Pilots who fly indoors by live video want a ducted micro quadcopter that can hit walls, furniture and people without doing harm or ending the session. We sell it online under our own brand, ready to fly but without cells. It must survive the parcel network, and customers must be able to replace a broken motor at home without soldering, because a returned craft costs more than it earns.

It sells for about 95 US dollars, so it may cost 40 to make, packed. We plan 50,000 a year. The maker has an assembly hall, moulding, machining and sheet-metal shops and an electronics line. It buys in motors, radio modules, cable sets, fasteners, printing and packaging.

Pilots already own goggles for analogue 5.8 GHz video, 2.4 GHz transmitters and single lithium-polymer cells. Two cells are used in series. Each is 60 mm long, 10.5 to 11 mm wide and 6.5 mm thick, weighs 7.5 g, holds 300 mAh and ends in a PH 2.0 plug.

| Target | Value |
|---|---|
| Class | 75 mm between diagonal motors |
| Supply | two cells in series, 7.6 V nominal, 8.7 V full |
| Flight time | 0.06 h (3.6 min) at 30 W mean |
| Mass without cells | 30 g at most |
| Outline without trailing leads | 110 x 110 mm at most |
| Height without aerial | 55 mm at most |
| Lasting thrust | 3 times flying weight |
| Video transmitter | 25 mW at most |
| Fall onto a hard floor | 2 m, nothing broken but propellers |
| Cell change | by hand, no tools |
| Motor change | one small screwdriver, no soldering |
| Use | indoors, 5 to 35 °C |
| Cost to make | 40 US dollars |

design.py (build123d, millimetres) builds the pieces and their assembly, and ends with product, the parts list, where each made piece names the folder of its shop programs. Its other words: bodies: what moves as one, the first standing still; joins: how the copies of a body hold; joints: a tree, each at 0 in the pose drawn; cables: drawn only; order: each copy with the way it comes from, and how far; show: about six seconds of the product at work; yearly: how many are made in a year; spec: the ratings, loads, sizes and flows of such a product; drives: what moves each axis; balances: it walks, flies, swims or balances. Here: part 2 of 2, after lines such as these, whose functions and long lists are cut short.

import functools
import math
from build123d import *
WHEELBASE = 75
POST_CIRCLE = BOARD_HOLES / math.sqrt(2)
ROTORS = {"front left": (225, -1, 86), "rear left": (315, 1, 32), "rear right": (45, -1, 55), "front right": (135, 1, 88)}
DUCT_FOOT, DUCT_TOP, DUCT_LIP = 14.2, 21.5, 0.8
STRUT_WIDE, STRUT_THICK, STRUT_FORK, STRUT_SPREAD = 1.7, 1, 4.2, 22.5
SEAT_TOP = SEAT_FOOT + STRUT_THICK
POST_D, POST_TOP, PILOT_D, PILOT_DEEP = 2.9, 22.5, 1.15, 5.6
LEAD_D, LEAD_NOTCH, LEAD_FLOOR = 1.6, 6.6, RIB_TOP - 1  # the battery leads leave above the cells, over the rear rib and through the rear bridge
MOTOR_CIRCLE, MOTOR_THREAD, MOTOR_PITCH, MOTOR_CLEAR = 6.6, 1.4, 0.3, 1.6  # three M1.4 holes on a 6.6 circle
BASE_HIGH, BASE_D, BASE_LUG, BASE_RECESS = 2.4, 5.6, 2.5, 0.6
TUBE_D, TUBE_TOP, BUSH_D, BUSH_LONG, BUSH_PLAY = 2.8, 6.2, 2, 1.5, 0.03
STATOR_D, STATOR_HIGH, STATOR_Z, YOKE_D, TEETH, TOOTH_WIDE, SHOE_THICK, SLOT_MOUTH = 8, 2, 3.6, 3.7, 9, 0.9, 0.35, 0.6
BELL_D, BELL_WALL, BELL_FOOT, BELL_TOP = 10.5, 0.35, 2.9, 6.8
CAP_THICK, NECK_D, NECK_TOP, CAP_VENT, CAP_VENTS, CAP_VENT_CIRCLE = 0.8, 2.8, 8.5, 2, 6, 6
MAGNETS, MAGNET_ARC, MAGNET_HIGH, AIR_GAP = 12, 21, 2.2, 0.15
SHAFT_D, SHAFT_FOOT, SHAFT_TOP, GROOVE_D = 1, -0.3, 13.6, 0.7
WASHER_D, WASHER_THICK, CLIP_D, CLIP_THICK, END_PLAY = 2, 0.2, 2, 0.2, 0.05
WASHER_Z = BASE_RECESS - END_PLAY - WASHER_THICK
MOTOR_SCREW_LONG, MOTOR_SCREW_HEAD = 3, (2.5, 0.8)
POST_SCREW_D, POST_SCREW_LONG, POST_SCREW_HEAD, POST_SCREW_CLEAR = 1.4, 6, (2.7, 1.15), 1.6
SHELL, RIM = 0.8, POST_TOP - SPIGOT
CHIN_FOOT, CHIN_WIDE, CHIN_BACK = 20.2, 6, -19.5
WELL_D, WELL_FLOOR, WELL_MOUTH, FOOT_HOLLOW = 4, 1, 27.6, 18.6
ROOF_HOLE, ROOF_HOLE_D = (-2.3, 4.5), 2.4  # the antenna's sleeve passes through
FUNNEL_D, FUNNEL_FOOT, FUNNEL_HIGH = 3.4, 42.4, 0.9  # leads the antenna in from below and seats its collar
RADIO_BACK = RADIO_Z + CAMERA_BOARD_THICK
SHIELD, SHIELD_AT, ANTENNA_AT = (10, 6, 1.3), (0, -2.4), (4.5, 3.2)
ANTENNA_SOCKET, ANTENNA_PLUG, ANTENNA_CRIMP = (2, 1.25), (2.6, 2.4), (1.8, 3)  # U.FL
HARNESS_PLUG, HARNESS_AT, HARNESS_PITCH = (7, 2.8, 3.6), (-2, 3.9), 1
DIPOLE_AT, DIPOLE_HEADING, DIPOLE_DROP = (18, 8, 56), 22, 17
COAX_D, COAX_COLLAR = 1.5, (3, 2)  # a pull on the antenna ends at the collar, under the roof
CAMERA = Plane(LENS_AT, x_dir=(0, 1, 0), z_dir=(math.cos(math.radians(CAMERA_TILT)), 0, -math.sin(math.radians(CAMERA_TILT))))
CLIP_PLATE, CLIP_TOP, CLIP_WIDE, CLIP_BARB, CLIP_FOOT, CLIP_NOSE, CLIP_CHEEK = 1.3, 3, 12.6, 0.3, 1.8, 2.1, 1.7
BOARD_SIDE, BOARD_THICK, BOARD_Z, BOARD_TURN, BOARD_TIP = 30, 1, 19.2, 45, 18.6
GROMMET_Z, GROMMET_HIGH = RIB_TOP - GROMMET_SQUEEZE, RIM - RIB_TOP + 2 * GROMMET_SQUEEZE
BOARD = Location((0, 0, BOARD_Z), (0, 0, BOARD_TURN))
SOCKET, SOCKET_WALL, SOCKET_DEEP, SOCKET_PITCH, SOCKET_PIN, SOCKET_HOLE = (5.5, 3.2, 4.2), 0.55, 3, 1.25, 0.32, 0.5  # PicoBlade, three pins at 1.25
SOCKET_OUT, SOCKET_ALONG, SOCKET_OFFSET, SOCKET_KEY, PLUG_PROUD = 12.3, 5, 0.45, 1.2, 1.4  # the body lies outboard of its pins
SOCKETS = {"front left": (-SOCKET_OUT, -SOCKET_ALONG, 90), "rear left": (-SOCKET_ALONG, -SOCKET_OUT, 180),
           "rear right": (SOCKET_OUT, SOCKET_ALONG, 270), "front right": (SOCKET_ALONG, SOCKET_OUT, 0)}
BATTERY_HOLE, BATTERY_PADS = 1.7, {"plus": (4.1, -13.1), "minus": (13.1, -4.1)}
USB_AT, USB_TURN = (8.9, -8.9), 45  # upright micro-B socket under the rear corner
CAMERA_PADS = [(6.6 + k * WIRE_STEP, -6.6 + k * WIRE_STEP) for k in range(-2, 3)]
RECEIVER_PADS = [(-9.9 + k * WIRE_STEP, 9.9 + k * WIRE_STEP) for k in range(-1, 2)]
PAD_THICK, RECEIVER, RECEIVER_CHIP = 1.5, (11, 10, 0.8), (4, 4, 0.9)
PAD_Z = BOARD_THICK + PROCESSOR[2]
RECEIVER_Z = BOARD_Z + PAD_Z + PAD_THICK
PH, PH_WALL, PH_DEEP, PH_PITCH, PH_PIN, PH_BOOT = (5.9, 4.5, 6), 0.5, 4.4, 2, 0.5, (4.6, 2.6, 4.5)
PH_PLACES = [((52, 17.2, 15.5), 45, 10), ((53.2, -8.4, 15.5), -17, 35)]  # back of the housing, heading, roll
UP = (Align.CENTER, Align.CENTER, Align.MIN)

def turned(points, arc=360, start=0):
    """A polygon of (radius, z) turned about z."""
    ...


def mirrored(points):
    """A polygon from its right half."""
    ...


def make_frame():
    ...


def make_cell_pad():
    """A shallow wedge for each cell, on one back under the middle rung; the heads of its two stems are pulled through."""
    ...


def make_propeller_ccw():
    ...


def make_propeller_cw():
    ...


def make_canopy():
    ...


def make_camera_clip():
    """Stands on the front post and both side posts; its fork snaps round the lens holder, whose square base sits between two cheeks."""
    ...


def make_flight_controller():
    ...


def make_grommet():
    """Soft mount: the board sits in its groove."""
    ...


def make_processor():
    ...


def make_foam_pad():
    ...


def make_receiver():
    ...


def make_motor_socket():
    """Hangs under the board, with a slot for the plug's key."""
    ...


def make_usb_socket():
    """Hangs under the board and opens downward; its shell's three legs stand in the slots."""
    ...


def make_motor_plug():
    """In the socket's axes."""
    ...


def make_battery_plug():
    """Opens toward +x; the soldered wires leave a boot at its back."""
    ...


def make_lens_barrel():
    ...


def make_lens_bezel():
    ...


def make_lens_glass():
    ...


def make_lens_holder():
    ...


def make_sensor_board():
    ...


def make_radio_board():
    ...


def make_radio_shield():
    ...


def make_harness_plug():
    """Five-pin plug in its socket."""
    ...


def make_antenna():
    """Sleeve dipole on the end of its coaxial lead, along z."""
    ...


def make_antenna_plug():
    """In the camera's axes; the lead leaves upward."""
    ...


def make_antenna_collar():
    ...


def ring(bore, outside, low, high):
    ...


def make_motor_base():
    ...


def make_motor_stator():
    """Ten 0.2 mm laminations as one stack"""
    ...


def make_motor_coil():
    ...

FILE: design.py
def make_motor_bush():
    return ring(SHAFT_D + BUSH_PLAY, BUSH_D, 0, BUSH_LONG)


def make_motor_flux_ring():
    return ring(BELL_D - 2 * BELL_WALL, BELL_D, BELL_FOOT, BELL_TOP)


def make_motor_magnet():
    low, inner, outer = STATOR_Z + (STATOR_HIGH - MAGNET_HIGH) / 2, STATOR_D / 2 + AIR_GAP, BELL_D / 2 - BELL_WALL
    return turned([(inner, low), (outer, low), (outer, low + MAGNET_HIGH), (inner, low + MAGNET_HIGH)], MAGNET_ARC)


def make_motor_cap():
    r, spigot, top, under = BELL_D / 2, BELL_D / 2 - BELL_WALL, BELL_TOP + CAP_THICK, TUBE_TOP + END_PLAY
    with BuildPart() as cap:
        add(turned([(SHAFT_D / 2, under), (BUSH_D / 2, under), (BUSH_D / 2 + 0.5, BELL_TOP), (spigot - 0.4, BELL_TOP), (spigot - 0.4, under), (spigot, under), (spigot, BELL_TOP),
                    (r, BELL_TOP), (r, top - 0.4), (r - 0.4, top), (NECK_D / 2, top), (NECK_D / 2, NECK_TOP), (SHAFT_D / 2, NECK_TOP)]))
        with PolarLocations(CAP_VENT_CIRCLE / 2, CAP_VENTS):
            Hole(CAP_VENT / 2)
    return cap.part


def make_motor_shaft():
    r, groove = SHAFT_D / 2, WASHER_Z - CLIP_THICK
    return turned([(0, SHAFT_FOOT), (r, SHAFT_FOOT), (r, groove), (GROOVE_D / 2, groove), (GROOVE_D / 2, WASHER_Z), (r, WASHER_Z), (r, SHAFT_TOP - 0.3), (r - 0.15, SHAFT_TOP), (0, SHAFT_TOP)])


def make_motor_washer():
    return ring(SHAFT_D + BUSH_PLAY, WASHER_D, WASHER_Z, WASHER_Z + WASHER_THICK)


def make_motor_clip():
    with BuildPart() as clip:
        add(ring(GROOVE_D, CLIP_D, WASHER_Z - CLIP_THICK, WASHER_Z))
        Box(CLIP_D, GROOVE_D - 0.15, 2, align=(Align.MIN, Align.CENTER, Align.CENTER), mode=Mode.SUBTRACT)
    return clip.part


# ---------------------------------------------------------------- screws


def screw(d, long, head, point):
    """Pan head with a cross recess; the shank points to -z."""
    across, high = head
    with BuildPart() as body:
        Cylinder(across / 2, high, align=UP)
        fillet(body.edges().group_by(Axis.Z)[-1], high * 0.45)
        add(turned([(0, -long), (point[0] / 2, -long), (d / 2, point[1] - long), (d / 2, 0), (0, 0)]))
        for turn in (0, 90):
            with BuildSketch(Plane.XZ.rotated((0, 0, turn))):
                Polygon(*mirrored([(0.25, high * 0.25), (across * 0.3, high)]), align=None)
            extrude(amount=0.17, both=True, mode=Mode.SUBTRACT)
    return body.part


def make_motor_screw():
    return screw(MOTOR_THREAD, MOTOR_SCREW_LONG, MOTOR_SCREW_HEAD, (1, 0.2))


def make_post_screw():
    return screw(POST_SCREW_D, POST_SCREW_LONG, POST_SCREW_HEAD, (0.3, 1.1))


# ---------------------------------------------------------------- places

MOTORS = {name: Rot(0, 0, bearing) * Pos(WHEELBASE / 2, 0, SEAT_TOP) for name, (bearing, _, _) in ROTORS.items()}
BELLS = {name: Pos(MOTORS[name].position) * Rot(0, 0, ROTORS[name][2]) for name in ROTORS}
SOCKET_PLACES = {name: BOARD * Location((x, y, 0), (0, 0, turn)) for name, (x, y, turn) in SOCKETS.items()}
POSTS = [Rot(0, 0, bearing) * Pos(POST_CIRCLE, 0, 0) for bearing in (180, 270, 0, 90)]  # front, left, rear, right
SCREW_SEATS = [RIM + CLIP_FOOT, RIM + CLIP_PLATE + WELL_FLOOR, POST_TOP + WELL_FLOOR, RIM + CLIP_PLATE + WELL_FLOOR]
BATTERY_PLUGS = [Pos(at) * Rot(0, 0, heading) * Rot(roll, 0, 0) for at, heading, roll in PH_PLACES]
DIPOLE = Pos(DIPOLE_AT) * Rot(0, 0, DIPOLE_HEADING) * Rot(0, 90 + DIPOLE_DROP, 0)


def pattern(count, r=0, z=0):
    return [Rot(0, 0, 360 * k / count) * Pos(r, 0, z) for k in range(count)]


if __name__ == "__main__":
    frame, canopy, camera_clip, controller, grommet = make_frame(), make_canopy(), make_camera_clip(), make_flight_controller(), make_grommet()
    propeller_cw, propeller_ccw = make_propeller_cw(), make_propeller_ccw()
    base, stator, coil, bush = make_motor_base(), make_motor_stator(), make_motor_coil(), make_motor_bush()
    flux_ring, magnet, cap, shaft, washer, clip = make_motor_flux_ring(), make_motor_magnet(), make_motor_cap(), make_motor_shaft(), make_motor_washer(), make_motor_clip()
    motor_screw, post_screw, socket, plug, battery_plug = make_motor_screw(), make_post_screw(), make_motor_socket(), make_motor_plug(), make_battery_plug()
    assembly = Compound(children=[
        Location() * frame,  # Frame-1
        Pos(0, 0, DUCT_FOOT) * make_cell_pad(),  # Cell pad-1
        Location() * canopy,  # Canopy-1
        *[BELLS[name] * Pos(0, 0, NECK_TOP) * propeller_cw for name in ROTORS if ROTORS[name][1] < 0],  # Propeller CW
        *[BELLS[name] * Pos(0, 0, NECK_TOP) * propeller_ccw for name in ROTORS if ROTORS[name][1] > 0],  # Propeller CCW
        *[place * base for place in MOTORS.values()],  # Motor base
        *[place * stator for place in MOTORS.values()],  # Motor stator
        *[place * tooth * coil for place in MOTORS.values() for tooth in pattern(TEETH)],  # Motor coil
        *[place * Pos(0, 0, z) * bush for place in MOTORS.values() for z in (BASE_RECESS, TUBE_TOP - BUSH_LONG)],  # Motor bush
        *[place * flux_ring for place in BELLS.values()],  # Motor bell
        *[place * pole * magnet for place in BELLS.values() for pole in pattern(MAGNETS)],  # Motor magnet
        *[place * cap for place in BELLS.values()],  # Motor bell cap
        *[place * shaft for place in BELLS.values()],  # Motor shaft
        *[place * washer for place in BELLS.values()],  # Motor thrust washer
        *[place * clip for place in BELLS.values()],  # Motor circlip
        *[place * hole * Rot(180, 0, 0) * motor_screw for place in MOTORS.values() for hole in pattern(3, MOTOR_CIRCLE / 2, -STRUT_THICK)],  # Motor screw
        BOARD * controller,  # Flight controller-1
        BOARD * Pos(0, 0, BOARD_THICK) * make_processor(),  # Processor-1
        BOARD * Location((*USB_AT, 0), (0, 0, USB_TURN)) * make_usb_socket(),  # USB socket-1
        *[place * socket for place in SOCKET_PLACES.values()],  # Motor socket
        *[place * plug for place in SOCKET_PLACES.values()],  # Motor plug
        *[place * Pos(0, 0, GROMMET_Z) * grommet for place in POSTS],  # Grommet
        BOARD * Pos(0, 0, PAD_Z) * make_foam_pad(),  # Foam pad-1
        Pos(0, 0, RECEIVER_Z) * make_receiver(),  # Receiver-1
        Location() * camera_clip,  # Camera clip-1
        CAMERA.location * make_lens_barrel(),  # Lens barrel-1
        CAMERA.location * make_lens_bezel(),  # Lens bezel-1
        CAMERA.location * make_lens_glass(),  # Lens glass-1
        CAMERA.location * make_lens_holder(),  # Lens holder-1
        CAMERA.location * make_sensor_board(),  # Camera sensor board-1
        CAMERA.location * make_radio_board(),  # Video transmitter-1
        CAMERA.location * make_radio_shield(),  # Transmitter shield-1
        CAMERA.location * make_harness_plug(),  # Camera plug-1
        DIPOLE * make_antenna(),  # Video antenna-1
        CAMERA.location * make_antenna_plug(),  # Antenna plug-1
        Pos(*ROOF_HOLE, FUNNEL_FOOT) * make_antenna_collar(),  # Antenna collar-1
        *[place * Pos(0, 0, seat) * post_screw for place, seat in zip(POSTS, SCREW_SEATS)],  # Post screw
        *[place * battery_plug for place in BATTERY_PLUGS],  # Battery plug
    ])


# ---------------------------------------------------------------- product


def copies(piece, each=1, index=0):
    """Names of the index-th set of so many copies."""
    return [f"{piece}-{index * each + k + 1}" for k in range(each)]


def fixed_parts(k):
    return [*copies("Motor base", 1, k), *copies("Motor stator", 1, k), *copies("Motor coil", TEETH, k), *copies("Motor bush", 2, k)]


def turning_parts(k):
    return [*[f"Motor {part}-{k + 1}" for part in ("bell", "bell cap", "shaft", "thrust washer", "circlip")], *copies("Motor magnet", MAGNETS, k)]


def via(point, way, place=Location()):
    """A point of a cable and its direction there, given in the axes of place."""
    at = (place * Pos(point)).position
    return ["frame", [round(v, 2) for v in at], [round(v, 3) for v in ((place * Pos(Vector(point) + Vector(way))).position - at).normalized()]]


def wire(d, colour, *through):
    return {"d": d, "finish": f"{colour} rubber", "through": list(through)}


def motor_lead(name, k):
    """From the windings out of the cup, between the struts, under the lug and up into the plug."""
    motor, side, y = MOTORS[name], -ROTORS[name][1], k * 0.75
    return wire(0.7, "black", via((-BASE_D / 2, y, 1.5), (-1, 0, 0), motor), via((-10, y, 1.5), (-1, 0, 0), motor),
                via((-20, y + side * 1.5, 0.9), (-1, side * 0.5, -0.1), motor), via((-k * SOCKET_PITCH, SOCKET_OFFSET, -SOCKET[2] - PLUG_PROUD), (0, 0, 1), SOCKET_PLACES[name]))


def camera_wire(k, colour):
    end = (HARNESS_AT[0] + (k - 2) * HARNESS_PITCH, HARNESS_AT[1], RADIO_BACK + HARNESS_PLUG[2])
    return wire(0.6, colour, via((*CAMERA_PADS[k], BOARD_THICK), (0, 0, 1), BOARD), via(end, (0, 0, -1), CAMERA.location))


def receiver_wire(k, colour):
    return wire(0.5, colour, via((*RECEIVER_PADS[k], BOARD_THICK), (1, -1, 1.5), BOARD), via((-RECEIVER[0] / 2, (k - 1) * 1.3, RECEIVER_Z + RECEIVER[2] / 2), (1, 0, 0)))


def lead_start(pole, side):
    """The lead's core is bent up into its plated hole; it runs aft under the board, over the rib and past the rear grommet."""
    pad, level, way = (BOARD * Pos(BATTERY_PADS[pole])).position, BOARD_Z - LEAD_D / 2, (1, -0.4 * side, 0)
    return via((pad.X, pad.Y, level), way), via((POST_CIRCLE, 4.1 * side, level), way)


def plug_end(k, pin, way):
    return via((-PH_BOOT[2], pin * PH_PITCH / 2, 0), (way, 0, 0), BATTERY_PLUGS[k])


MOTOR = "brushless outrunner motor 0802, 16000 KV, shaft 1, 5 A, sensorless"
CAMERA_UNIT = "FPV camera with 5.8 GHz 48-channel 25 mW video transmitter, 5 V 1.2 W"
ANTENNA = "5.8 GHz sleeve dipole antenna on a coaxial lead, with U.FL plug and shrunk-on collar"
CAMERA_PARTS = [f"{piece}-1" for piece in ("Lens barrel", "Lens bezel", "Lens glass", "Lens holder", "Camera sensor board", "Video transmitter", "Transmitter shield", "Camera plug")]
PROPELLERS = ["Propeller CW-1", "Propeller CCW-1", "Propeller CW-2", "Propeller CCW-2"]  # in the order of ROTORS
MOTOR_HOLES = [list(hole.position)[:2] for hole in pattern(3, MOTOR_CIRCLE / 2)]
SIGHT = list(-CAMERA.z_dir)

product = {
    "name": "Ducted 75 mm micro FPV quadcopter",
    "yearly": 50000,
    "pieces": {
        "Frame": {"folder": "frame", "material": "PP", "finish": "#dfe3e8 plastic"},  # natural PP is translucent
        "Canopy": {"folder": "canopy", "material": "PP", "finish": "black plastic"},
        # nylon fills a blade from 0.6 thick, where the usual ABS needs 0.9
        "Propeller CW": {"folder": "propeller_cw", "material": "PA6", "finish": "#1e90ff plastic"},
        "Propeller CCW": {"folder": "propeller_ccw", "material": "PA6", "finish": "#1e90ff plastic"},
        "Camera clip": {"folder": "camera_clip", "material": "PP", "finish": "black plastic"},
        "Flight controller": {"folder": "flight_controller", "material": "FR4", "finish": "black plastic"},
        "Grommet": {"folder": "grommet", "material": "silicone", "finish": "black rubber"},
        "Cell pad": {"folder": "cell_pad", "material": "silicone", "finish": "black rubber"},
        "Motor base": {"bought": MOTOR, "material": "aluminium 7075", "finish": "black anodised", "grams": 0.22,
                       "threads": [{"male": False, "d": MOTOR_THREAD, "pitch": MOTOR_PITCH, "from": [*hole, 0], "to": [*hole, BASE_HIGH]} for hole in MOTOR_HOLES]},
        "Motor stator": {"bought": MOTOR, "material": "silicon steel", "finish": "#2f5d46 paint", "grams": 0.39},
        "Motor coil": {"bought": MOTOR, "material": "copper", "finish": "copper", "grams": 0.027},
        "Motor bush": {"bought": MOTOR, "material": "sintered bronze", "finish": "brass", "grams": 0.025},
        "Motor bell": {"bought": MOTOR, "material": "steel", "finish": "blackened steel", "grams": 0.34},
        "Motor magnet": {"bought": MOTOR, "material": "neodymium magnet", "finish": "nickel", "grams": 0.021},
        "Motor bell cap": {"bought": MOTOR, "material": "aluminium 7075", "finish": "#c0281e paint", "grams": 0.16},
        "Motor shaft": {"bought": MOTOR, "material": "hardened stainless steel", "finish": "steel", "grams": 0.085},
        "Motor thrust washer": {"bought": MOTOR, "material": "brass", "finish": "brass", "grams": 0.004},
        "Motor circlip": {"bought": MOTOR, "material": "spring steel", "finish": "steel", "grams": 0.004},
        "Motor screw": {"bought": "pan head screw M1.4 x 3, cross recess, with thread lock", "material": "steel", "finish": "blackened steel", "grams": 0.055,
                        "threads": [{"male": True, "d": MOTOR_THREAD, "pitch": MOTOR_PITCH, "from": [0, 0, 0], "to": [0, 0, -MOTOR_SCREW_LONG]}]},
        "Post screw": {"bought": "TAPPING 1.4x6", "finish": "blackened steel"},
        "Processor": {"bought": "STM32F411CEU6 microcontroller, QFN-48", "material": "epoxy", "finish": "black plastic", "grams": 0.1},
        "Motor socket": {"bought": "PicoBlade header, 3 pins at 1.25 mm", "material": "PA6", "finish": "white plastic", "grams": 0.07},
        "USB socket": {"bought": "USB micro-B socket, upright, Molex 105133-0001", "material": "stainless steel", "finish": "nickel", "grams": 0.2},
        "Motor plug": {"bought": "PicoBlade plug, 3 pins at 1.25 mm", "material": "PA6", "finish": "white plastic", "grams": 0.05},
        "Foam pad": {"bought": "double-sided foam tape pad 7 x 7 x 1.5", "material": "foam", "finish": "dark grey rubber", "grams": 0.02},
        "Receiver": {"bought": "2.4 GHz serial radio receiver module, 5 V 0.2 W", "material": "FR4", "finish": "#1c5a34 plastic", "grams": 0.5},
        "Lens barrel": {"bought": CAMERA_UNIT, "material": "PC", "finish": "black plastic", "grams": 0.7},
        "Lens bezel": {"bought": CAMERA_UNIT, "material": "aluminium", "finish": "aluminium", "grams": 0.03},
        "Lens glass": {"bought": CAMERA_UNIT, "material": "glass", "finish": "clear", "grams": 0.08},
        "Lens holder": {"bought": CAMERA_UNIT, "material": "PC", "finish": "black plastic", "grams": 0.3},
        "Camera sensor board": {"bought": CAMERA_UNIT, "material": "FR4", "finish": "#1b2a4a plastic", "grams": 0.8},
        "Video transmitter": {"bought": CAMERA_UNIT, "material": "FR4", "finish": "#1b2a4a plastic", "grams": 0.8},
        "Transmitter shield": {"bought": CAMERA_UNIT, "material": "nickel silver", "finish": "nickel", "grams": 0.16},
        "Camera plug": {"bought": CAMERA_UNIT, "material": "PA6", "finish": "white plastic", "grams": 0.1},
        "Video antenna": {"bought": ANTENNA, "material": "brass", "finish": "black rubber", "grams": 0.25},
        "Antenna plug": {"bought": ANTENNA, "material": "phosphor bronze", "finish": "brass", "grams": 0.04},
        "Antenna collar": {"bought": ANTENNA, "material": "rubber", "finish": "black rubber", "grams": 0.01},
        "Battery plug": {"bought": "JST PH 2.0 battery plug, 2 solid pins", "material": "PA6", "finish": "white plastic", "grams": 0.2},
    },
    "bodies": {"frame": ["Frame-1"], **{f"{name} rotor": [*turning_parts(k), PROPELLERS[k]] for k, name in enumerate(ROTORS)}},
    "joins": [
        *[[PROPELLERS[k], f"Motor shaft-{k + 1}", "press"] for k in range(4)],  # on crush ribs: about 40 N to pull off and 20 mN m to slip
        *[[socket, "Flight controller-1", "solder"] for socket in copies("Motor socket", 4)],
        *[[plug, socket, "press"] for plug, socket in zip(copies("Motor plug", 4), copies("Motor socket", 4))],  # held by the contacts and a friction latch
        ["Processor-1", "Flight controller-1", "solder"],
        ["Foam pad-1", "Processor-1", "glue"],  # the tape's own adhesive, on both faces
        ["Receiver-1", "Foam pad-1", "glue"],
        ["Lens holder-1", "Camera clip-1", "snap"],
        ["Cell pad-1", "Frame-1", "snap"],
        ["Antenna plug-1", "Video transmitter-1", "press"],  # its sprung ring grips the socket
        ["USB socket-1", "Flight controller-1", "solder"],
    ],
    "joints": [{"name": f"{name} propeller", "type": "hinge", "on": "frame", "moves": f"{name} rotor", "at": list(MOTORS[name].position), "axis": [0, 0, hand]}
               for name, (_, hand, _) in ROTORS.items()],
    # 0.6 mN m an ampere. With this propeller: hover at 20,000 rpm, the rated 3.3 A at 41,000 and the peak 5 A at 50,000, which is full throttle
    # on fresh cells. The speed is what the motor reaches at its rated torque.
    "drives": [{"joint": f"{name} propeller", "by": [f"Motor stator-{k + 1}", f"Motor bell-{k + 1}"], "rated": 0.002, "peak": 0.003, "speed": 360000} for k, name in enumerate(ROTORS)],
    "balances": True,
    # Rails
    #   battery, 7.6 V (8.7 full), 4 A in hover, 13.6 A at the drives' rating, 21 A in a burst: two 300 mAh cells, which the pilot slides into
    #     the cradle, in series through the two keyed plugs and their link; feeds the four bridges and the converter. As on all such craft there
    #     is no fuse, which could only cut the power in the air, and the plugs bear the bursts for seconds. Pulling either plug cuts the drives;
    #     the radio disarms them. The cells are charged elsewhere; the board measures their voltage and warns in the video before they run flat.
    #   5 V, 1 A, from the board's converter: camera unit 240 mA, and the logic rail.
    #   logic, 4.6 V, 170 mA, through one diode from 5 V and one from USB: receiver 40 mA, and the regulator. USB reaches neither camera nor bridges.
    #   3.3 V, 0.5 A, from the board's regulator: processor, gyroscope, overlay chip and the four motor controllers, 130 mA.
    # Each motor: its own sensorless bridge, three leads and a keyed plug. The transistors bear a held rotor's 10 A, and the controller
    # switches off when no voltage is induced. Camera: five wires. Receiver: three wires. The board has no heat sink: the rotors draw their air across it.
    "cables": [
        *[motor_lead(name, k) for name in ROTORS for k in (-1, 0, 1)],
        wire(LEAD_D, "#f04a2a", *lead_start("plus", -1), via((24, -2.1, 18.2), (1, 0.1, -0.05)), via((35, -0.2, 17.4), (1, 0.3, -0.1)), via((41, 4.8, 16.4), (1, 1.15, -0.1)), plug_end(0, 1, 1)),
        wire(LEAD_D, "black", *lead_start("minus", 1), via((24, 2.1, 18.2), (1, -0.1, -0.1)), via((33, 1.5, 15.3), (1, -0.25, -0.2)), via((41.5, -3.6, 14.6), (1, -0.6, 0.05)), plug_end(1, -1, 1)),
        wire(LEAD_D, "black", plug_end(0, -1, -1), via((43.6, 1.6, 15.4), (0, -1, 0)), plug_end(1, 1, 1)),
        *[camera_wire(k, colour) for k, colour in enumerate(("red", "black", "yellow", "white", "blue"))],  # 5 V, ground, video out, video in, control
        *[receiver_wire(k, colour) for k, colour in enumerate(("red", "black", "yellow"))],  # 5 V, ground, serial data
        wire(0.5, "grey", via((RECEIVER[0] / 2, -4, RECEIVER_Z + RECEIVER[2] / 2), (1, -0.1, 0.1)), via((15, -4.9, 24.5), (1, 0, 0.1)), via((25.5, 0, 25), (0.1, 1, 0)), via((19, 4.2, 25), (-1, 0.3, 0))),  # receiver's aerial
        wire(COAX_D, "black", via((ANTENNA_AT[0], ANTENNA_AT[1] + ANTENNA_CRIMP[1], RADIO_BACK + ANTENNA_PLUG[1] - ANTENNA_CRIMP[0] / 2), (0, 1, 0), CAMERA.location),
             via((*ROOF_HOLE, FUNNEL_FOOT - COAX_COLLAR[1]), (0, 0, 1)), via((*ROOF_HOLE, 44.5), (0.05, 0, 1)),
             via((3.2, 5, 50.5), (1, 0.15, 0.65)), via((11.2, 6.4, 54.7), (1, 0.2, 0.55)), via((0, 0, 0), (0, 0, 1), DIPOLE)),  # video antenna's lead
    ],
    "order": [
        {"put": ["Frame-1"]},
        {"put": ["Cell pad-1"], "path": [[0, 0, -4], [25, 0, 0]]},
        *[{"put": [*fixed_parts(k), *turning_parts(k)], "from": [0, 0, 1], "travel": 20} for k in range(4)],
        {"put": copies("Motor screw", 12), "from": [0, 0, -1], "travel": 10},
        {"group": "controller", "steps": [
            {"put": ["Flight controller-1"]},
            {"put": ["Processor-1"], "from": [0, 0, 1], "travel": 5},
            {"put": [*copies("Motor socket", 4), "USB socket-1"], "from": [0, 0, -1], "travel": 5},
            *[{"put": [f"Grommet-{k + 1}"], "from": list(place.position.normalized()), "travel": 8} for k, place in enumerate(POSTS)],
            {"put": ["Foam pad-1"], "from": [0, 0, 1], "travel": 5},
            {"put": ["Receiver-1"], "from": [0, 0, 1], "travel": 5},
            {"put": copies("Battery plug", 2), "from": [1, 0, 0], "travel": 15},
        ]},
        {"put": ["@controller"], "from": [0, 0, 1], "travel": 15},
        {"put": copies("Motor plug", 4), "from": [0, 0, -1], "travel": 20},
        {"put": ["Camera clip-1"], "from": [0, 0, 1], "travel": 10},
        {"put": ["Post screw-1"], "from": [0, 0, 1], "travel": 20},
        {"put": CAMERA_PARTS, "from": list(CAMERA.y_dir), "travel": 20},
        {"put": ["Antenna plug-1", "Antenna collar-1", "Video antenna-1"], "path": [[-2 * v for v in SIGHT], [0, 0, 20]]},
        # the dipole is first fed up through the funnel in the roof, and the canopy comes down along its lead
        {"put": ["Canopy-1"], "path": [[0, 0, DUCT_TOP - CHIN_FOOT + 0.1], [5 * v for v in SIGHT], [0, 0, 30]]},
        {"put": copies("Post screw", 4)[1:], "from": [0, 0, 1], "travel": 30},
        # each propeller with its motor backed from below, so that the struts carry nothing
        *[{"put": [propeller], "path": [[0, 0, 10], [*list(place.position)[:2], 0]]} for propeller, place in zip(PROPELLERS, MOTORS.values())],
    ],
    "show": [
        *[{"move": {f"{name} propeller": 360}, "seconds": 0.6} for name in ROTORS],
        {"move": {f"{name} propeller": 1080 for name in ROTORS}, "seconds": 1.2, "steady": True},
        {"move": {f"{name} propeller": 3960 for name in ROTORS}, "seconds": 2.6, "steady": True},
    ],
    "spec": {"grams": 25.8, "size": [None, 98, None], "volts": 7.6, "watts": 30, "run_hours": 0.06},  # mass without the cells
}
